**Hand-over after visit: radiator valve for a heating wholesaler**

The customer supplies installers who refit flats. They need a straight thermostatic radiator valve with a union on the radiator side and a protective cap. The thermostatic head is sold separately and fitted later. Volume is 300,000 a year.

**Connections, all fixed**
- Supply pipe: Rp 1/2 socket to ISO 7, for pipe ends up to 15 mm long.
- Radiator: R 1/2 male, sealed with hemp, driven with a 12 mm hexagon key.
- Union: G 3/4, so that stock blanking caps fit the valve when a radiator is off for long.
- Head: M30 x 1.5. It rests on the end face of that thread and has the valve shut when the pin tip is 11.5 mm above the face, within 0.3 mm. It moves 0.22 mm per kelvin and pushes with at most 80 N. It cannot pull, so the pin must follow it back up by itself, even after a summer shut.

**Targets**
- 10 bar at 110 °C, treated heating water with grit from old steel radiators. The head closes against up to 0.6 bar across the valve.
- Flow at 1 bar: 1.3 m³/h fully open, 0.5 m³/h with the head 2 K from closing.
- Coupled length, pipe end to radiator end: 90 mm at most.
- Mass with cap: 300 g at most.
- The cap shuts the valve by hand within two turns of touching the pin. It holds 10 bar for a few hours with the body at 100 °C.
- A weeping pin must be curable without draining the building.
- Works cost: under 4 euros.

## Design

## What the head, the hand and the water ask for

Two turns of M30 x 1.5 are 3 mm. I take a stroke of 2.5 mm, which leaves 0.5 mm for pressing the seal. Four load cases follow:

- **Shell:** 10 bar at 110 °C.
- **Head closing:** at most 80 N on the pin.
- **Cap closing:** 10 bar on a 9.7 mm seat circle is 74 N. The return spring adds 43 N, and pressing the rubber takes an estimated 50 N, so about 167 N. A firm hand can reach 230 N, and I size the cap, pin and seat for that.
- **Union:** 20 N m on G 3/4 gives about 20 / (0.2 x 0.0264) = 3.8 kN.

## Getting the water over a wall in 90 mm

Water enters low, turns up through a seat, passes under a disc and leaves high.

| Choice | Taken | Alternative | Why it loses |
|---|---|---|---|
| Neck | square to the pipe | leaning at 45° | a neck 21.4 mm wide at the barrel, cut at 45°, takes 30.3 mm of pipe line; with the same room beside it, 81.5 mm grows to 90.4 mm |
| Flow at the disc | from below | from above | flow would pull the disc shut and make it chatter near the seat |
| Body blank | forging | brass block, 55 x 44 x 30 mm | 610 g at about 7 euros a kilo is more than the whole 4 euros, before scrap is sold back |
| Pin seal | two rings, the upper in its own gland | one ring | changing it opens the system |
| Cap | PA6 | ABS | softens on a body at 100 °C |

The inlet passage and seat bore are 9 mm, or 64 mm². At 1 bar, water without losses runs at 14.1 m/s, which gives 3.2 m³/h. With about six velocity heads lost in the turns, 3.2 / √6 = 1.3 m³/h remains.

The disc holder is 13.5 mm across. The outlet lies to one side, so water from the far side of the seat has to pass round the holder. A plain 16 mm chamber leaves 1.25 mm for that; a turned gallery of 17.5 mm opens it to 2 mm.

At 2 K the pin stands 0.44 mm above its closing height and the rubber 0.41 mm above the seat: π x 9.3 x 0.41 = 12 mm², and with a flow coefficient of 0.7 that passes 0.43 m³/h. A 10.6 mm seat would reach 0.5 at the gap, but in series with the 1.3 of the turns only 0.47. The seat must grow beyond that, the final size set by a flow test; the sums for a wider seat take 10.6 mm and must be redone for the final size. 10 bar then load the cap with 26 N more, and with a longer line of rubber to press as well it carries about 200 N, under the 230 N it is sized for. The disc, its holder and the gallery widen with it. The neck must widen too and the outlet bore stop 0.8 mm sooner, or the 1.5 mm walls round the gallery and beside the seat bore would each shrink to 0.7 mm. The neck's foot, then 21.6 mm wide, would stand out past the 20.5 mm barrel, so the barrel and its blend into the neck have to be redrawn as well.

For grit, the seat crest stands 1 mm above a trough. The crest is 0.4 mm wide and meets the rubber 0.7 mm inside its edge.

## A pin that comes back and can be resealed

The pin, its spring and its seals form a cartridge, screwed into the neck from above with M18 x 1. The 3.95 mm stem carries the disc at its foot and a clip halfway up. A 7 N/mm spring pushes the clip up with 24 N when open and 41 N when shut. The disc holder meets the underside of the insert as the upper stop.

The lower stem ring lies in an open counterbore under the spring's washer. Ten bar lift that washer with 16 N (6 mm bore less the stem), and the spring holds it with at least 24 N. The upper ring sits in a gland with its own M12 x 1 thread. The fitter can therefore unscrew the gland and fit a new one while the lower ring holds the water back. A pin weeps only once that ring leaks too, so even worn it must keep the water to a drip. The insert is tightened to 15 N m and the gland to 4 N m, so the insert stays put. Changing the lower ring does mean draining.

## Three lengths set the closing dimension

The stem above its shoulder (32.53 mm) plus holder and rubber (5.00 mm), less the depth of the seat below the head's face (26.00 mm), puts the pin at 11.53 mm when the rubber first touches. Face, seat and insert thread are cut in one chucking.

If someone forces the cap, the metal rim of the disc holder lands in the trough after 3.4 mm of travel, before the cap meets the gland.

The pin bears on a steel plate, 27.8 mm across and 2 mm thick, which is moulded in under the cap's roof and hands the force to the roof's edge, close to the wall. The plate lies on the core when the PA6 is injected, so the lip that forms under its rim leaves the core freely. A plate snapped in afterwards would be cheaper to mould, but its lip would be an undercut close under the stiff roof and could tear as the cap is pushed off. A bare PA6 roof of 2.5 mm would bend so far that the cap needed an estimated 2.1 to 2.6 turns at 10 bar. Under the 200 N of a wider seat the plate bends 0.01 mm, the hot plastic round it gives an estimated 0.15 mm and the rubber 0.23 mm. That is 0.39 mm, where 3.0 - 2.47 = 0.53 mm is free, so the valve is shut after (2.47 + 0.39) / 1.5 = 1.9 turns. A firm hand's 230 N stresses the plate to about 105 MPa. At 1.5 mm it would be about 180, and soft 304 is sure of only about 155 at 100 °C.

## A union that seals without brute force

The tailpiece nose is a cone that centres in the outlet. It stops on two lands with a 17 x 1.5 ring between them, squeezed by about a fifth. The lands project 56 mm², so 3.8 kN gives 68 MPa. The nut's lip has a 21.5 mm bore to pass over the radiator thread, which is 21.3 mm at its largest. The body's 25 mm hexagon takes the second spanner.

## Pieces, materials and processes

| Piece | Material | Process | What it asks of the shape |
|---|---|---|---|
| Body | brass CW617N | hot forged, nickel plated, then ports turned and passage drilled | parting through the three ports; about 1 mm of stock; every passage straight from a port |
| Union nut | brass CW617N | forged as a cup, bored, threaded, plated | draft on the flats |
| Tailpiece | brass CW617N | forged, turned, crests notched, hexagon broached, plated | wider bore where the broach runs out |
| Insert, gland | brass C360 | turned from hexagon bar | lead-ins for the rings |
| Gland bush, disc bush | brass C360 | turned from bar | pressed fits 0.02 mm tight |
| Stem | stainless 303 | turned from bright bar, ground | chamfers where it enters the rings |
| Sealing disc | EPDM | vulcanised into its bush | undercut cup |
| Spring | stainless 304 | coiled | clear of solid when shut |
| Cap | PA6, unfilled | injection moulded round its plate, pushed off a threaded core | shallow thread, 1° draft |
| Cap plate | stainless 304 | blanked from sheet | rounded edge towards the roof |

The mass limit also shapes the neck. Carrying the 29.85 mm thread diameter straight down to the top of the barrel would add about 30 g and leave only 5 g in hand, so the neck is waisted.

Body and tailpiece are forged solid. That keeps the dies simple but makes more chips.

**Bought:** two M4 washers (ISO 7089), a 3.2 clip (DIN 6799) and five EPDM O-rings. EPDM takes only silicone grease, because mineral oil destroys it.

## Order of assembly

1. Lower stem ring, washer and spring go into the insert.
2. The clip and upper washer go on the stem, and the stem goes in from above. Its clip groove passes no ring.
3. With the pin held down, the disc holder, rubber already in it, is pressed on from below.
4. The gland gets its stem ring, bush and outer ring, and is screwed in over the pin.
5. The insert gets its outer ring and is tightened into the body. Closing dimension and stroke are gauged, shell and seat air tested.
6. The cap, with its plate moulded in, is screwed on until the plate touches the pin.
7. The tailpiece gets its ring and nut. The fitter couples the union.

## Check against the brief

| Target | Verdict |
|---|---|
| Connections | met; the inlet is 15.2 mm deep, the key hexagon 12.15 mm |
| Closing at 11.5 ± 0.3 mm | 11.53 mm nominal, not yet shown across tolerances: those of stem, holder, rubber and seat depth are still to be set, and may add up to 0.27 mm upwards; every valve is gauged |
| Head force, 80 N | to be tested: spring 41, rubber about 8, 10 bar on the stem 12, 0.6 bar on the wider seat 6, so about 67 N plus ring friction |
| Pin follows by itself | to be tested after long standing; 24 to 41 N of spring |
| 10 bar, 110 °C | shell not fully shown: pressure alone gives 1 MPa x 21 / (2 x 1.4) = 7.5 MPa at the inlet recess, its highest hoop stress with the union coupled, against a yield above 120 MPa, but the driven taper pipe and the union's cone stretch their sockets far more, which has to be worked out before the dies are ordered; seal life to be tested |
| Grit | to be tested |
| 1.3 m³/h open | to be tested; the estimate has no margin |
| 0.5 m³/h at 2 K | missed, about 0.41 with the losses in the turns; the seat must grow |
| Length 90 mm | met, 81.5 mm |
| Mass 300 g | met, 265 g |
| Cap shuts in two turns | to be tested at 10 bar on a hot body: the disc touches after 1.65 turns, and with the give of plate, cap and rubber the sum comes to 1.9 |
| Cap holds 10 bar for hours at 100 °C | to be tested; PA6 creeps, so it is no shut-off for weeks |
| Reseal without draining | to be tested with the gland out and a worn lower ring; the layout allows it |
| Under 4 euros | not costed; served by the forged body, bar-turned small parts, standard rings and a cap core that need not unscrew |

## Next steps

The model below still has the 9 mm seat. Three steps hold up its release:

1. Redraw the valve seat and what surrounds it, set the tolerances behind the closing dimension, work out the stress in the inlet and outlet sockets, and measure both flows before the forging dies are ordered.
2. Count the cap's turns over the wider seat, at 10 bar on a hot body, before the mould is ordered.
3. Cost the redrawn valve against the 4 euros before paying for either tool.

design.py (build123d, millimetres) builds the pieces and their assembly, and ends with product, the parts list, where each made piece names the folder of its shop programs. Its other words: bodies: what moves as one, the first standing still; joins: how the copies of a body hold; joints: a tree, each at 0 in the pose drawn; after: joints that move first; stops: copies that meet at the end of a range; followers: pushed along until they touch; springs: their two ends; order: each copy with the way it comes from, and how far; show: about six seconds of the product at work; stands: false if it is held, hung or bolted down; mounted: what a wall, door or bench holds; comes_out: pulls right out; beside: lies by the product; part_of: the larger machine; yearly: how many are made in a year; spec: the ratings, loads, sizes and flows of such a product; turn: leaves its place by turning; lead: screwed in along its way.

FILE: design.py
"""Straight DN15 thermostatic radiator valve with union and protective cap."""
from math import atan, degrees, radians, tan

from build123d import *


# Standard faces
PIPE_PITCH, PIPE_FLANKS, PIPE_DEPTH, PIPE_TIP = WHITWORTH = 1.814, 55, 1.16, 0.3  # 14 threads an inch, ISO 7 and ISO 228
HALF_D, HALF_MINOR, TAPER = 20.955, 18.63, 1 / 16  # Rp 1/2 and R 1/2, ISO 7
GAUGE_L = 6.6  # ISO 7 allows 6.4 to 10; the short one leaves the tailpiece its whole 5 mm for wrenching
UNION_D, UNION_MINOR, UNION_PLAY = 26.441, 24.12, 0.16  # G 3/4, ISO 228
HEAD_PITCH, HEAD_FLANKS, HEAD_DEPTH, HEAD_TIP = METRIC = 1.5, 60, 0.9, 0.25  # M30 x 1.5 for a thermostatic head
HEAD_D, CLOSING = 29.85, 11.5  # the middle of class 6g (pitch diameter 28.92); head face to pin tip when shut
INSERT_D, GLAND_D, FINE = 18, 12, 1  # M18 x 1 and M12 x 1, tightened on their shoulders to 15 and 4 N m
STROKE, BITE = 2.5, 0.03  # at the closing dimension the seat has just bitten into the disc
OVERRUN = 0.2  # the cap presses on by so much to shut off the full pressure
STOCK, DRAFT = 1, 3  # on the forgings

# Body: x along the pipe, y up the neck
END, BARREL_D, BLEND = 27, 20.5, 3
INLET_END = 28  # the face beyond the hexagon's chamfer
OUTLET_L, OUTLET_BACK, OUTLET_START, OUTLET_TURNS = 7.2, 9.2, -1.3, 6
SOCKET_D, SOCKET_CONE, SOCKET_X = 24.8, 9, 13.5
INLET_AF, INLET_CORNERS, INLET_HEX_X = 25, 28.2, 17.8
NECK_ROOT_D, NECK_D, NECK_Y, FLARE_D, FLARE_Y = 20, 22.4, 17.5, 26.2, 21
COLLAR_Y, HEAD_Y, HEAD_TURNS = 22.5, 29, 5  # head thread and its bearing face
ARROW_X, ARROW_L, ARROW_W, ARROW_H = -14.8, 8, 4.4, 0.5
MOUTH_D, CONE, THROAT_D, THROAT_L = 21.6, 30, 17.5, 8.5
OUTLET_D, WALL_X = 16.5, -6  # the outlet bore ends at the dividing wall
INLET_THREAD_L, INLET_L, RECESS_D = 13, 15.2, 21  # the thread runs out into a recess, for ISO 7's longest pipe end of 15
PASSAGE_D, PASSAGE_Y = 9, -4  # from the inlet to below the seat
SEAT_D, CREST_D, SEAT_FOOT_D, SEAT_Y, SEAT_H, WELL_Y = 9, 10.1, 11.1, 3, 1, -6  # raised seat
CHAMBER_D, CHAMBER_Y, NECK_THREAD_L, LEAD_IN = 16, 16.3, 10, 1.2
GALLERY_D, GALLERY = 17.5, (SEAT_Y + 0.3, 11)  # a recess in the chamber leads the water round the disc to the outlet

# Union nut, from its rear face; tightened to 20 N m
NUT_L, NUT_AF, NUT_CORNERS, NUT_COLLAR_D, NUT_COLLAR_L, NUT_ROUND = 13.5, 30, 33.4, 28, 3.8, 1.5
LIP_D = 21.5
LIP_T, NUT_TURNS, NUT_SPARE = 3, 5, 120  # the thread runs on by so many degrees when the cone is home

# Tailpiece, from the radiator end
TAIL_THREAD_L, SHANK_D, TAIL_BORE, TAIL_BORE_L = 12, 20, 15.5, 14
TAIL_START, TAIL_TURNS = -1, 7
SERRATIONS, SERRATION_H, SERRATION_L = 60, 0.3, 11  # knurled into the crests
FLANGE_Z, FLANGE_D, FLANGE_T = 23, 23.6, 2.5
NOSE_GAP, NOSE_L, NOSE_GROOVE = 1, 5, (2, 4)  # cone with a land on each side of its ring
KEY_AF, KEY_PILOT_D, KEY_MOUTH_D = 12.15, 12, 14.4  # for a 12 mm key, ISO 2936; sockets are 12.03 to 12.21

# Cap, from its rim
BAND_D, BAND_L, FLUTES, RIBS, RIB_R, RIB_H = 33.3, 9.7, 7, 16, 0.4, 0.3  # so many ribs from one broad flute to the next
CROWN_D, CROWN_L, CROWN_ROUND, CAP_DRAFT = 31.2, 24, 1.5, 1
CAP_Y, RIM_D, RIM_L, NOTCHES, NOTCH_D, NOTCH_W, NOTCH_L = 23, 30.5, 1, 12, 31.8, 4, 0.5
DOME, PLATE_D, PLATE_T, PLATE_LIP = 1, 27.8, 2, 0.25  # the pin bears on a steel plate, moulded in under the roof
CAP_MAJOR, CAP_MINOR, CAP_TURNS = 30.3, 28.8, 7  # M30 x 1.5, moulded with draft and pushed off its core
CAP_RUN_OUT = [(BAND_D, BAND_L - 1.5), (BAND_D - 8, BAND_L + 1.5)]  # the last turn fades out under the band's shoulder

# Stem, disc bush and sealing disc, from the stem's shoulder
GUIDE_D, PLAY, STUB_D, STUB_L, TIGHT = 4, 0.05, 2.5, 2.4, 0.02
BUSH_D, BUSH_T, DISC_D, DISC_BACK_D, DISC_T, DISC_NOSE_D, DISC_NOSE_L = 13.5, 2.5, 11.5, 12, 2.5, 4, 0.6
CLIP_GROOVE, CLIP_GROOVE_L, CLIP_D, CLIP_T, CLIP_GAP = 3.2, 0.65, 7, 0.6, 2.7  # E-clip, DIN 6799 3.2
WASHER_BORE, WASHER_D, WASHER_T = 4.3, 9, 0.8  # ISO 7089
WIRE, SPRING_D, COILS, SPRING_FREE, SPRING_L = 1.1, 8.8, 4, 15.4, 12  # 24 N open, 41 N shut

# O-rings as (bore, cord)
STEM_RING, GLAND_RING, INSERT_RING, UNION_RING = (3.8, 1.25), (10, 1.5), (13.5, 1.5), (17, 1.5)

# Insert and gland, each from its shoulder
INSERT_AF, INSERT_H, INSERT_THREAD_L, RELIEF, RELIEF_D, LAND_Z = 19, 7, 8.5, 2, 16.5, -16.5
INSERT_GROOVE_D, INSERT_GROOVE = 13.6, (-15.2, -13.2)
GUIDE_L, POCKET_D, POCKET_L, SPRING_BORE, TAPPED_Z = 4, 6, 1.7, 9.5, -1.5  # the stem rings lie in open counterbores
GLAND_AF, GLAND_H, GLAND_L, GLAND_BORE, GLAND_BUSH_L = 14, 2.5, 7, 4.1, 5.5
GLAND_GROOVE_D, GLAND_GROOVE, GLAND_SEAL_D = 10.1, (-2.8, -0.8), 12.5

# Levels up the neck with the valve open
FACE_Z = -BUSH_T - DISC_T  # the sealing face, from the stem's shoulder
STEM_Y = SEAT_Y - BITE + STROKE - FACE_Z
PIN_Y = HEAD_Y + CLOSING + STROKE
FLOOR_Y = STEM_Y + GUIDE_L
SPRING_Y = FLOOR_Y + WASHER_T
CLIP_Y = SPRING_Y + SPRING_L + WASHER_T
GLAND_Y = HEAD_Y + INSERT_H
TRAVEL = STROKE + OVERRUN
CLIP_LEVELS = [CLIP_Y - STEM_Y + CLIP_T - k for k in (CLIP_GROOVE_L, 0)]
CAP_START = COLLAR_Y + HEAD_PITCH / 2 - CAP_Y  # the cap's groove meets the collar's crest

AXIS_Z, UNION_GAP, NUT_TURN = BAND_D / 2 + RIB_H, 16, -8
NOSE_Z = FLANGE_Z + FLANGE_T
NOSE_RING = [NOSE_Z + z for z in NOSE_GROOVE]
TAIL_X = -END - UNION_GAP - NOSE_GAP - NOSE_Z
NUT_X = TAIL_X + FLANGE_Z - LIP_T
NUT_START = LIP_T + FLANGE_T + NOSE_GAP + OUTLET_START + (180 - NUT_SPARE) / 360 * PIPE_PITCH  # the nut's groove meets the outlet's crest


def slope(angle):
    return tan(radians(angle))


def section(points, plane=Plane.XZ):
    """Half section through (diameter, level) or (diameter, level, corner radius) points, to revolve about the plane's second axis."""
    face = Face(Wire.make_polygon([(d / 2, level) for d, level, *_ in points]))
    for d, level, radius in (p for p in points if len(p) == 3):
        face = face.fillet_2d(radius, [face.vertices().sort_by_distance((d / 2, level, 0))[0]])
    return plane * face


ALONG_PIPE = Plane((0, 0, 0), x_dir=(0, 1, 0), z_dir=(0, 0, -1))


def taper_d(z):
    """Major diameter of the R 1/2 thread at z from its end."""
    return HALF_D + (z - GAUGE_L) * TAPER


def cone_d(depth):
    """Diameter of the union cone at a depth from the outlet's face."""
    return MOUTH_D - 2 * depth * slope(CONE)


# Turned outlines as (diameter, level), each from the end that it is cut from
OUTLET_OUTSIDE = [(UNION_MINOR - 0.6, -END), (UNION_D - UNION_PLAY, 1.4 - END), (UNION_D - UNION_PLAY, OUTLET_BACK - END)]
OUTLET_INSIDE = [(MOUTH_D, -END), (THROAT_D, (MOUTH_D - THROAT_D) / 2 / slope(CONE) - END), (THROAT_D, THROAT_L - END),
                 (OUTLET_D, THROAT_L + 1.5 - END), (OUTLET_D, WALL_X)]
INLET_OUTSIDE = [(HALF_D + 2, INLET_END), (INLET_CORNERS + 1, INLET_END - 2)]
INLET_INSIDE = [(HALF_D + 0.2, INLET_END), (HALF_MINOR, INLET_END - 1.2), (HALF_MINOR, INLET_END - INLET_L)]
RECESS = (INLET_END - INLET_THREAD_L, INLET_END - INLET_L)
NECK_OUTSIDE = [(HEAD_D - 2, HEAD_Y), (HEAD_D, HEAD_Y - 1), (HEAD_D, COLLAR_Y)]
NECK_INSIDE = [(INSERT_D + 0.2, HEAD_Y), (INSERT_D - FINE, HEAD_Y - 0.6), (INSERT_D - FINE, CHAMBER_Y + LEAD_IN), (CHAMBER_D, CHAMBER_Y), (CHAMBER_D, SEAT_Y)]
TROUGH = [(CHAMBER_D, SEAT_Y - SEAT_H), (SEAT_FOOT_D, SEAT_Y - SEAT_H + 0.1), (SEAT_FOOT_D, SEAT_Y - SEAT_H / 2), (CREST_D, SEAT_Y)]
SEAT = [(SEAT_D + 0.3, SEAT_Y), (SEAT_D, SEAT_Y - 0.15)]
NUT_OUTSIDE = [(NUT_AF - 0.8, NUT_L), (NUT_CORNERS + 1, NUT_L - 1.3)]
NUT_INSIDE = [(UNION_D + 0.4, NUT_L), (UNION_MINOR, NUT_L - 1.3), (UNION_MINOR, LIP_T), (LIP_D + 0.4, LIP_T), (LIP_D, LIP_T - 0.2), (LIP_D, -STOCK)]
TAIL_THREAD = [(taper_d(0) - 2.4, 0), (taper_d(1.2), 1.2), (taper_d(TAIL_THREAD_L), TAIL_THREAD_L)]
TAIL_INSIDE = [(TAIL_BORE + 0.8, 0), (TAIL_BORE, 0.4), (TAIL_BORE, TAIL_BORE_L), (KEY_PILOT_D, TAIL_BORE_L + 1)]
KEY_MOUTH = [(KEY_MOUTH_D, NOSE_Z + NOSE_L), (KEY_PILOT_D, NOSE_Z + NOSE_L - LEAD_IN)]
TAIL_NOSE = [(cone_d(NOSE_L - NOSE_GAP), NOSE_Z + NOSE_L), (cone_d(-NOSE_GAP), NOSE_Z), (FLANGE_D - 0.4, NOSE_Z), (FLANGE_D, NOSE_Z - 0.2), (FLANGE_D, FLANGE_Z)]
INSERT_OUTSIDE = [(BUSH_D - 1, STEM_Y - HEAD_Y), (CHAMBER_D - 0.1, LAND_Z), (CHAMBER_D - 0.1, -INSERT_THREAD_L), (INSERT_D, 1 - INSERT_THREAD_L), (INSERT_D, 0)]
INSERT_INSIDE = [(GLAND_SEAL_D + 0.9, INSERT_H), (GLAND_SEAL_D, INSERT_H - LEAD_IN), (GLAND_SEAL_D, INSERT_H + GLAND_GROOVE[0]),
                 (GLAND_D - FINE, INSERT_H + GLAND_GROOVE[0] - 0.4), (GLAND_D - FINE, TAPPED_Z - 1.8), (SPRING_BORE, TAPPED_Z - 2.3), (SPRING_BORE, FLOOR_Y - HEAD_Y)]
INSERT_POCKET = [(POCKET_D + 0.4, FLOOR_Y - HEAD_Y), (POCKET_D, FLOOR_Y - HEAD_Y - 0.4), (POCKET_D, FLOOR_Y - HEAD_Y - POCKET_L)]
GLAND_OUTSIDE = [(GLAND_D - 1.4, -GLAND_L), (GLAND_D, 0.7 - GLAND_L), (GLAND_D, GLAND_GROOVE[1]), (GLAND_SEAL_D - 0.1, GLAND_GROOVE[1]), (GLAND_SEAL_D - 0.1, 0)]
GLAND_POCKET = [(POCKET_D + 0.6, -GLAND_L), (POCKET_D, 0.8 - GLAND_L), (POCKET_D, GLAND_BUSH_L + POCKET_L - GLAND_L)]
GLAND_BUSH = [(POCKET_D - 0.3, GLAND_BUSH_L), (POCKET_D + TIGHT, GLAND_BUSH_L - 0.4), (POCKET_D + TIGHT, 0)]
STEM_STUB = [(STUB_D - 0.3, -STUB_L), (STUB_D + TIGHT, 0.3 - STUB_L), (STUB_D + TIGHT, 0), (GUIDE_D - 0.6, 0), (GUIDE_D - PLAY, 0.7)]
STEM_TIP = [(GUIDE_D - 0.7, PIN_Y - STEM_Y), (GUIDE_D - PLAY, PIN_Y - STEM_Y - 0.8)]
CUP = [(DISC_D, FACE_Z), (DISC_BACK_D, -BUSH_T - 0.3), (DISC_BACK_D, -BUSH_T)]
PLATE_RIM = [(PLATE_D, 0), (PLATE_D, PLATE_T - 0.4), (PLATE_D - 0.8, PLATE_T)]


def outside(points):
    """The ring of stock that is turned off round an outline."""
    return [*points, (50, points[-1][1]), (50, points[0][1])]


def inside(points):
    """The core that an outline encloses, in to the axis."""
    return [(0, points[0][1]), *points, (0, points[-1][1])]


def band(d, start, end):
    return [(d, start), (d, end)]


def hexagon_top(af, z):
    """The 30 degree chamfer on the corners of a hexagon whose top is at z."""
    return [(af - 0.4, z), (1.2 * af - 0.4, z - 0.1 * af * slope(30))]


def helix(form, root_d, start, turns, way=1, taper=0):
    """The groove of a right-hand thread about Z, a solid for each turn; way is -1 in a nut."""
    pitch, flanks, depth, tip = form
    rise = depth + 0.1
    half, top_d = tip / 2 + rise * slope(flanks / 2), root_d + 2 * way * rise
    grooves = []
    for k in range(turns):
        z, grown = start + k * pitch, k * pitch * taper
        groove = section([(root_d + grown, z - tip / 2), (top_d + grown, z - half), (top_d + grown, z + half), (root_d + grown, z + tip / 2)])
        path = Edge.make_helix(pitch, pitch, (root_d + grown) / 2, (0, 0, z), angle=degrees(atan(taper / 2)))
        grooves.append(Solid.sweep(groove, path, is_frenet=True))
    return grooves


def body_forging():
    """The body as it leaves the dies, parted in the plane of its three ports."""  # solid, where side punches would start the ports
    end, top, boss_d, collar_d = (END + INLET_END) / 2 + 2 * STOCK, HEAD_Y + 2 * STOCK, UNION_D + 2 * STOCK, HEAD_D + 2 * STOCK
    with BuildPart() as hexagon:
        with BuildSketch(Plane.YZ.offset(INLET_HEX_X)):
            RegularPolygon(INLET_AF / 2, 6, major_radius=False)
        extrude(amount=INLET_L)
        corners = inside([(SOCKET_D, INLET_HEX_X), *band(INLET_CORNERS, INLET_HEX_X + 1.4, end + 2)])
        revolve(section(corners, ALONG_PIPE), Axis.X, mode=Mode.INTERSECT)
    with BuildPart() as forging:
        revolve(section(inside([*band(boss_d, -end - 1, OUTLET_L - END), (BARREL_D, OUTLET_BACK - END, 1), (BARREL_D, SOCKET_CONE, 3),
                                (SOCKET_D, SOCKET_X, 3), (SOCKET_D, INLET_HEX_X)]), ALONG_PIPE), Axis.X)
        revolve(section(inside([(NECK_ROOT_D, 0), (NECK_D, NECK_Y, 4), (FLARE_D, FLARE_Y, 1.5), (FLARE_D, COLLAR_Y),
                                *band(collar_d, COLLAR_Y + 1.5, top + 1)]), Plane.XY), Axis.Y)
        fillet(forging.edges().filter_by(GeomType.BSPLINE), BLEND)
        add(hexagon)
        with BuildSketch():  # draft on the three ends
            with Locations(((INLET_END - END) / 2, 0)):
                Rectangle(2 * end, 2 * top)
        extrude(amount=collar_d, both=True, taper=DRAFT + 0.5, mode=Mode.INTERSECT)
        with BuildSketch(Plane.XY.offset(BARREL_D / 2 - ARROW_H)):  # flow arrow
            with Locations((ARROW_X, 0)):
                half = [(0.45 * ARROW_L, ARROW_W / 2), (0.45 * ARROW_L, ARROW_W / 4), (ARROW_L, ARROW_W / 4)]
                Polygon((0, 0), *[(x, -y) for x, y in half], *half[::-1], align=None)
        extrude(amount=2 * ARROW_H, taper=10)
    return forging.part


def make_body():
    with BuildPart() as body:
        add(body_forging())
        for end, side in ((-END, Keep.TOP), (INLET_END, Keep.BOTTOM)):
            split(bisect_by=Plane.YZ.offset(end), keep=side)
        split(bisect_by=Plane.XZ.offset(-HEAD_Y), keep=Keep.TOP)
        # outlet with the union cone, and inlet with its Rp 1/2 thread
        for cut in (outside(OUTLET_OUTSIDE), inside(OUTLET_INSIDE), outside(INLET_OUTSIDE), inside(INLET_INSIDE),
                    inside(band(HALF_D, INLET_END, RECESS[0])), inside(band(RECESS_D, *RECESS))):
            revolve(section(cut, ALONG_PIPE), Axis.X, mode=Mode.SUBTRACT)
        # head thread, chamber with the seat and its gallery, and thread for the insert
        for cut in (outside(NECK_OUTSIDE), inside([*NECK_INSIDE[:-1], *TROUGH, *SEAT, (SEAT_D, WELL_Y)]), inside(band(GALLERY_D, *GALLERY)),
                    inside(band(INSERT_D, HEAD_Y, HEAD_Y - NECK_THREAD_L))):
            revolve(section(cut, Plane.XY), Axis.Y, mode=Mode.SUBTRACT)
        passage = section([(0, END), *band(PASSAGE_D, END, 0), (0, -PASSAGE_D / 2 / slope(59))], ALONG_PIPE)
        revolve(Pos(Y=PASSAGE_Y) * passage, Axis((0, PASSAGE_Y, 0), (1, 0, 0)), mode=Mode.SUBTRACT)
        for turn in helix(WHITWORTH, UNION_MINOR - UNION_PLAY, OUTLET_START - END, OUTLET_TURNS):  # G 3/4
            add(Plane.YZ * turn, mode=Mode.SUBTRACT)
        for turn in helix(METRIC, HEAD_D - 2 * HEAD_DEPTH, COLLAR_Y, HEAD_TURNS):  # M30 x 1.5, for the cap's moulded thread to run in
            add(Rot(X=-90) * turn, mode=Mode.SUBTRACT)
    return body.part


def nut_forging():
    """A cup, parted at its open end."""
    top = NUT_L + STOCK
    with BuildPart() as forging:
        revolve(section([(0, 0.6), (LIP_D - 0.6, 0.6), (LIP_D + 1, 0), (NUT_COLLAR_D - 2 * NUT_COLLAR_L * slope(DRAFT), 0, NUT_ROUND),
                         (NUT_COLLAR_D, NUT_COLLAR_L, 1), (NUT_CORNERS - 0.2, NUT_COLLAR_L + 1.5, 1), (NUT_CORNERS + 0.2, top),
                         (UNION_MINOR - 2 * STOCK, top), (LIP_D - STOCK, LIP_T + STOCK, 2), (0, LIP_T + STOCK)]))
        with BuildSketch(Plane.XY.offset(top)):
            RegularPolygon(NUT_AF / 2, 6, major_radius=False)
        extrude(amount=-top, taper=1.1, mode=Mode.INTERSECT)
    return forging.part


def make_union_nut():
    with BuildPart() as nut:
        add(nut_forging())
        split(bisect_by=Plane.XY.offset(NUT_L), keep=Keep.BOTTOM)
        for cut in (outside(NUT_OUTSIDE), inside(NUT_INSIDE)):
            revolve(section(cut), mode=Mode.SUBTRACT)
        for turn in helix(WHITWORTH, UNION_D, NUT_START, NUT_TURNS, way=-1):  # G 3/4
            add(turn, mode=Mode.SUBTRACT)
    return nut.part

def make_tailpiece():
    with BuildPart() as tail:
        revolve(section(inside([*TAIL_THREAD, (SHANK_D, TAIL_THREAD_L + 0.6), (SHANK_D, FLANGE_Z), *TAIL_NOSE[::-1]])))
        revolve(section(outside(band(UNION_RING[0], *NOSE_RING))), mode=Mode.SUBTRACT)
        for cut in (TAIL_INSIDE, KEY_MOUTH):
            revolve(section(inside(cut)), mode=Mode.SUBTRACT)
        with BuildSketch():  # for the fitter's key
            RegularPolygon(KEY_AF / 2, 6, major_radius=False)
        extrude(amount=NOSE_Z + NOSE_L, mode=Mode.SUBTRACT)
        for turn in helix(WHITWORTH, taper_d(TAIL_START) - 2 * PIPE_DEPTH, TAIL_START, TAIL_TURNS, taper=TAPER):  # R 1/2
            add(turn, mode=Mode.SUBTRACT)
        with BuildSketch():  # notches in the crests hold the hemp
            with Locations((taper_d(0) / 2 - SERRATION_H, 0)):
                Polygon((0, -0.1), (0.5, -0.4), (0.5, 0.4), (0, 0.1), align=None)
        notch = extrude(amount=SERRATION_L, dir=(TAPER / 2, 0, 1), mode=Mode.PRIVATE)
        with PolarLocations(0, SERRATIONS, 180 / SERRATIONS):
            add(notch, mode=Mode.SUBTRACT)
    return tail.part

def make_cap():
    lean, top, pin_z = 2 * slope(CAP_DRAFT), CROWN_L + DOME, PIN_Y - CAP_Y
    bore_r, lip_r = (CAP_MINOR - lean * pin_z) / 2, PLATE_D / 2 - PLATE_LIP
    with BuildPart() as cap:
        with BuildSketch(Plane.XZ) as wall:
            with BuildLine():
                outer = Polyline((RIM_D / 2, 0), (BAND_D / 2, 0), ((BAND_D - lean * BAND_L) / 2, BAND_L), (CROWN_D / 2, BAND_L + 0.7),
                                 ((CROWN_D - lean * (CROWN_L - BAND_L)) / 2, CROWN_L))
                dome = TangentArc((0, top), outer @ 1, tangent=(1, 0))
                Polyline(dome @ 0, (0, pin_z + PLATE_T), *[(d / 2, pin_z + z) for d, z in PLATE_RIM[::-1]], (lip_r, pin_z),
                         (bore_r, pin_z - 0.8), (CAP_MINOR / 2, RIM_L + 0.8), (RIM_D / 2 - 0.05, RIM_L), outer @ 0)
            make_face()
            fillet(wall.vertices().sort_by_distance(outer @ 1)[0], CROWN_ROUND)
        revolve()
        *turns, last = helix(METRIC, CAP_MAJOR, CAP_START, CAP_TURNS, way=-1, taper=-lean)
        run_out = revolve(section(inside(CAP_RUN_OUT)), mode=Mode.PRIVATE)
        for turn in (*turns, last & run_out):
            add(turn, mode=Mode.SUBTRACT)
        step = 360 / FLUTES / (RIBS + 1)
        with PolarLocations(0, FLUTES, 180), PolarLocations(BAND_D / 2 + RIB_H - RIB_R, RIBS, step, RIBS * step):  # grip ribs
            Cone(RIB_R, RIB_R - lean * BAND_L / 2, BAND_L, align=(Align.CENTER, Align.CENTER, Align.MIN))
        with BuildSketch():  # notches in the rim
            with PolarLocations(NOTCH_D / 2, NOTCHES, 180 / NOTCHES):
                Rectangle(NOTCH_W, NOTCH_W)
            Circle(NOTCH_D / 2, mode=Mode.INTERSECT)
        extrude(amount=NOTCH_L, mode=Mode.SUBTRACT)
    return cap.part


def make_cap_plate():  # the rounded edge of the blank faces the roof
    with BuildPart() as plate:
        revolve(section(inside(PLATE_RIM)))
    return plate.part


def make_insert():
    with BuildPart() as insert:
        with BuildSketch():
            RegularPolygon(INSERT_AF / 2, 6, major_radius=False)
        extrude(amount=INSERT_H)
        revolve(section(inside(INSERT_OUTSIDE)))
        # chamfer, thread relief and ring groove
        for cut in (hexagon_top(INSERT_AF, INSERT_H), band(RELIEF_D, -RELIEF, 0), band(INSERT_GROOVE_D, *INSERT_GROOVE)):
            revolve(section(outside(cut)), mode=Mode.SUBTRACT)
        # spring chamber, thread for the gland, counterbore for the stem ring, and stem guide
        for cut in (INSERT_INSIDE, band(GLAND_D, INSERT_H, TAPPED_Z), INSERT_POCKET, band(GUIDE_D, 0, -HEAD_Y)):
            revolve(section(inside(cut)), mode=Mode.SUBTRACT)
    return insert.part


def make_gland():
    with BuildPart() as gland:
        with BuildSketch():
            RegularPolygon(GLAND_AF / 2, 6, major_radius=False)
        extrude(amount=GLAND_H)
        revolve(section(inside(GLAND_OUTSIDE)))
        # chamfer, outer ring groove, stem bore, and counterbore for the stem ring and its bush
        for cut in (outside(hexagon_top(GLAND_AF, GLAND_H)), outside(band(GLAND_GROOVE_D, *GLAND_GROOVE)),
                    inside(band(GLAND_BORE, GLAND_H, -GLAND_L)), inside(GLAND_POCKET)):
            revolve(section(cut), mode=Mode.SUBTRACT)
    return gland.part


def make_gland_bush():  # pressed in flush, it keeps the stem ring in the gland
    with BuildPart() as bush:
        revolve(section([*GLAND_BUSH, *band(WASHER_BORE, 0, GLAND_BUSH_L)]))
    return bush.part


def make_stem():  # it goes in from above, so that its groove passes no ring; the stub is knurled
    with BuildPart() as stem:
        revolve(section(inside([*STEM_STUB, *STEM_TIP[::-1]])))
        revolve(section(outside(band(CLIP_GROOVE, *CLIP_LEVELS))), mode=Mode.SUBTRACT)
    return stem.part


def make_disc_bush():  # its dovetailed cup holds the rubber all round
    with BuildPart() as bush:
        revolve(section([(STUB_D, 0), (BUSH_D - 0.6, 0), (BUSH_D, -0.3), (BUSH_D, FACE_Z + 0.2), (BUSH_D - 0.4, FACE_Z), *CUP, (STUB_D, -BUSH_T)]))
    return bush.part


def make_sealing_disc():  # it closes the bush's bore, so that no water creeps along the stub
    with BuildPart() as disc:
        revolve(section(inside([(DISC_NOSE_D - 2 * DISC_NOSE_L, FACE_Z - DISC_NOSE_L), (DISC_NOSE_D, FACE_Z), *CUP])))
    return disc.part


def tube(bore, d, length):
    with BuildPart() as ring:
        with BuildSketch():
            Circle(d / 2)
            Circle(bore / 2, mode=Mode.SUBTRACT)
        extrude(amount=length)
    return ring.part


def make_spring():
    return tube(SPRING_D - 2 * WIRE, SPRING_D, SPRING_L)


def make_washer():
    return tube(WASHER_BORE, WASHER_D, WASHER_T)


def make_snap_ring():
    with BuildPart() as ring:
        add(tube(CLIP_GROOVE, CLIP_D, CLIP_T))
        with Locations((CLIP_D / 2, 0)):
            Box(CLIP_D, CLIP_GAP, 4 * CLIP_T, mode=Mode.SUBTRACT)
    return ring.part


def make_o_ring(bore, cord):
    with BuildPart() as ring:
        Torus((bore + cord) / 2, cord / 2)
    return ring.part


def on_neck(y):
    return Location((0, y, AXIS_Z), (-90, 0, 0))


def on_pipe(x, turn=0):
    return Location((x, 0, AXIS_Z), (0, 90, 90 + turn))


if __name__ == "__main__":
    washer, stem_ring = make_washer(), make_o_ring(*STEM_RING)
    assembly = Compound(children=[
        Location((0, 0, AXIS_Z)) * make_body(),  # Body-1
        on_neck(HEAD_Y) * make_insert(),  # Insert-1
        on_neck(HEAD_Y + sum(INSERT_GROOVE) / 2) * make_o_ring(*INSERT_RING),  # Insert O-ring-1
        on_neck(GLAND_Y) * make_gland(),  # Gland-1
        on_neck(GLAND_Y + sum(GLAND_GROOVE) / 2) * make_o_ring(*GLAND_RING),  # Gland O-ring-1
        *[on_neck(y + POCKET_L / 2) * stem_ring for y in (FLOOR_Y - POCKET_L, GLAND_Y - GLAND_L + GLAND_BUSH_L)],  # Stem O-ring
        on_neck(GLAND_Y - GLAND_L) * make_gland_bush(),  # Gland bush-1
        on_neck(STEM_Y) * make_stem(),  # Stem-1
        on_neck(STEM_Y) * make_disc_bush(),  # Disc bush-1
        on_neck(STEM_Y) * make_sealing_disc(),  # Sealing disc-1
        *[on_neck(y) * washer for y in (FLOOR_Y, CLIP_Y - WASHER_T)],  # Washer
        on_neck(SPRING_Y) * make_spring(),  # Spring-1
        on_neck(CLIP_Y) * make_snap_ring(),  # Snap ring-1
        on_neck(CAP_Y) * make_cap(),  # Cap-1
        on_neck(PIN_Y) * make_cap_plate(),  # Cap plate-1
        on_pipe(TAIL_X) * make_tailpiece(),  # Tailpiece-1
        on_pipe(TAIL_X + NOSE_RING[0] + UNION_RING[1] / 2) * make_o_ring(*UNION_RING),  # Union O-ring-1
        on_pipe(NUT_X, NUT_TURN) * make_union_nut(),  # Union nut-1
    ])


def thread(male, d, pitch, start, end, axis=(0, 0, 1)):
    return {"male": male, "d": d, "pitch": pitch, "from": [start * k for k in axis], "to": [end * k for k in axis]}


def o_ring(size):
    return {"bought": "ORING {}x{}".format(*size), "material": "rubber EPDM", "finish": "black rubber"}


def neck(y):
    return [0, y, AXIS_Z]


UP, DOWN, PIPE = [0, 1, 0], [0, -1, 0], [1, 0, 0]
SHUT, COUPLED = 360 * TRAVEL / HEAD_PITCH, 360 * NUT_TURNS - NUT_SPARE - NUT_TURN
DRAWN = COUPLED / 360 * PIPE_PITCH
PIN_FORCE = 230  # newtons from a firm hand on the cap, for a short time; spring, rubber and 10 bar under the disc take 167
FORGED = {"material": "brass CW617N", "finish": "nickel"}
TURNED = {"material": "brass C360", "finish": "brass"}

product = {
    "name": "Straight thermostatic radiator valve DN15",
    "yearly": 300000,
    "pieces": {
        "Body": {"folder": "body", **FORGED, "threads": [  # plated before it is turned, so its threads and bores are bare brass
            thread(False, HALF_D, PIPE_PITCH, INLET_END, RECESS[0], PIPE), thread(False, INSERT_D, FINE, HEAD_Y, HEAD_Y - NECK_THREAD_L, UP)]},
        "Union nut": {"folder": "union_nut", **FORGED},
        "Tailpiece": {"folder": "tailpiece", **FORGED},
        "Cap": {"folder": "cap", "material": "PA6", "finish": "white plastic"},  # unfilled, to spring off its threaded core; ABS would soften on a body at 100 C
        "Cap plate": {"folder": "cap_plate", "material": "stainless steel 304", "finish": "stainless steel"},
        "Insert": {"folder": "insert", **TURNED, "threads": [
            thread(True, INSERT_D, FINE, -INSERT_THREAD_L, -RELIEF), thread(False, GLAND_D, FINE, INSERT_H + GLAND_GROOVE[0], TAPPED_Z)]},
        "Gland": {"folder": "gland", **TURNED, "threads": [thread(True, GLAND_D, FINE, -GLAND_L, GLAND_GROOVE[0])]},
        "Gland bush": {"folder": "gland_bush", **TURNED},
        "Stem": {"folder": "stem", "material": "stainless steel 303", "finish": "stainless steel"},
        "Disc bush": {"folder": "disc_bush", **TURNED},
        "Sealing disc": {"folder": "sealing_disc", "material": "rubber EPDM", "finish": "black rubber"},
        "Spring": {"folder": "spring", "material": "stainless steel 304", "finish": "stainless steel"},
        "Washer": {"bought": "ISO7089 M4", "material": "stainless steel 304", "finish": "stainless steel"},
        "Snap ring": {"bought": "DIN6799 3.2", "material": "stainless spring steel 301", "finish": "stainless steel"},
        "Stem O-ring": o_ring(STEM_RING), "Gland O-ring": o_ring(GLAND_RING), "Insert O-ring": o_ring(INSERT_RING), "Union O-ring": o_ring(UNION_RING),
    },
    "bodies": {"frame": ["Body-1"], "stem": ["Stem-1", "Disc bush-1", "Sealing disc-1", "Washer-2", "Snap ring-1"], "cap": ["Cap-1", "Cap plate-1"],
               "nut": ["Union nut-1"], "tail": ["Tailpiece-1", "Union O-ring-1"]},
    "joins": [["Stem-1", "Disc bush-1", "press"], ["Sealing disc-1", "Disc bush-1", "overmould"], ["Gland bush-1", "Gland-1", "press"],
              ["Snap ring-1", "Stem-1", "snap"], ["Cap-1", "Cap plate-1", "overmould"]],
    "joints": [
        {"name": "cap", "type": "screw", "on": "frame", "moves": "cap", "at": neck(HEAD_Y), "axis": DOWN, "pitch": HEAD_PITCH, "range": [-1440, SHUT],
         "comes_out": True},
        {"name": "stem", "type": "slide", "on": "frame", "moves": "stem", "at": neck(FLOOR_Y), "axis": DOWN, "range": [0, TRAVEL]},
        # the fitter's hand guides the tailpiece until its nose enters the cone
        {"name": "union", "type": "slide", "on": "frame", "moves": "tail", "at": [TAIL_X, 0, AXIS_Z], "axis": PIPE, "range": [0, UNION_GAP],
         "comes_out": True, "after": {"nut.slide": -DRAWN}},
        {"name": "nut", "type": "turn-slide", "on": "tail", "moves": "nut", "at": [NUT_X, 0, AXIS_Z], "axis": PIPE,
         "range": {"slide": [-FLANGE_Z, 0], "turn": [0, COUPLED]}, "comes_out": True},
    ],
    "stops": [{"joint": "stem", "at": 0, "between": ["Disc bush-1", "Insert-1"]}, {"joint": "stem", "at": TRAVEL, "between": ["Sealing disc-1", "Body-1"]},
              {"joint": "union", "at": UNION_GAP, "between": ["Tailpiece-1", "Body-1"]}],
    "followers": [{"joint": "stem", "between": ["Stem-1", "Cap plate-1"], "toward": -1}],
    "springs": [{"copy": "Spring-1", "from": ["frame", neck(SPRING_Y)], "to": ["stem", neck(SPRING_Y + SPRING_L)]}],
    "order": [
        {"put": ["Body-1"]},
        {"group": "cartridge", "steps": [
            {"put": ["Insert-1"]},
            {"put": ["Stem O-ring-1"], "from": UP, "travel": 30},
            {"put": ["Washer-1"], "from": UP, "travel": 30},
            {"put": ["Spring-1"], "from": UP, "travel": 30},
            {"group": "pin", "steps": [
                {"put": ["Stem-1"]}, {"put": ["Snap ring-1"], "from": [-1, 0, 0], "travel": 10}, {"put": ["Washer-2"], "from": DOWN, "travel": 25}]},
            {"put": ["@pin"], "from": UP, "travel": 35},
            {"group": "plug", "steps": [{"put": ["Disc bush-1"]}, {"put": ["Sealing disc-1"], "from": DOWN, "travel": 10}]},  # vulcanised in the cup
            {"put": ["@plug"], "from": DOWN, "travel": 10},  # pressed on while the pin is held down
            {"group": "packing", "steps": [
                {"put": ["Gland-1"]}, {"put": ["Stem O-ring-2"], "from": DOWN, "travel": 10}, {"put": ["Gland bush-1"], "from": DOWN, "travel": 10},
                {"put": ["Gland O-ring-1"], "from": DOWN, "travel": 10}]},
            {"put": ["@packing"], "from": UP, "travel": 20},
            {"put": ["Insert O-ring-1"], "from": DOWN, "travel": 20}]},
        {"put": ["@cartridge"], "from": UP, "travel": 35},
        {"group": "lid", "steps": [{"put": ["Cap-1"]}, {"put": ["Cap plate-1"], "from": DOWN, "travel": 30}]},  # moulded in
        {"put": ["@lid"], "from": UP, "travel": 25, "lead": HEAD_PITCH, "at": neck(HEAD_Y)},
        {"group": "union", "steps": [
            {"put": ["Tailpiece-1"]}, {"put": ["Union O-ring-1"], "from": PIPE, "travel": 8}, {"put": ["Union nut-1"], "from": [-1, 0, 0], "travel": 40}]},
        {"put": ["@union"], "from": [-1, 0, 0], "travel": 20},  # left undone, for the fitter to couple
    ],
    "show": [{"move": {"union": UNION_GAP, "nut.slide": -DRAWN}, "seconds": 1}, {"move": {"nut.slide": 0, "nut.turn": COUPLED}, "seconds": 2},
             {"move": {"cap": SHUT}, "seconds": 1.5}, {"move": {"cap": 0}, "seconds": 1.5}],
    "stands": False,
    "mounted": ["Body-1"],
    "beside": ["Tailpiece-1", "Union O-ring-1", "Union nut-1"],
    "part_of": "heating system",
    "spec": {
        "grams": 265,
        # the inlet is Rp 1/2, which has the sizes of G 1/2
        "mates": [["Body-1", "G1/2"], ["Body-1", "M30x1.5"], ["Tailpiece-1", "R1/2"]],
        "loads": [{"in": "Body-1", "bar": 10}, {"on": "Cap plate-1", "newtons": PIN_FORCE, "way": UP, "at": neck(PIN_Y)}],
        "work": [{"drive": "cap", "by": "hand", "out": "stem", "travel": TRAVEL, "newtons": PIN_FORCE}],
        # in use the water runs on through the tailpiece; "bore" is the gap under the open disc, a ring more open than the 9 mm passage
        "flows": [{"of": "water", "bar": 10, "in": [INLET_END - 2, 0, AXIS_Z], "out": [2 - END, 0, AXIS_Z], "open": {"cap": 0}, "shut": {"cap": SHUT},
                   "bore": STROKE - BITE}],
    },
}
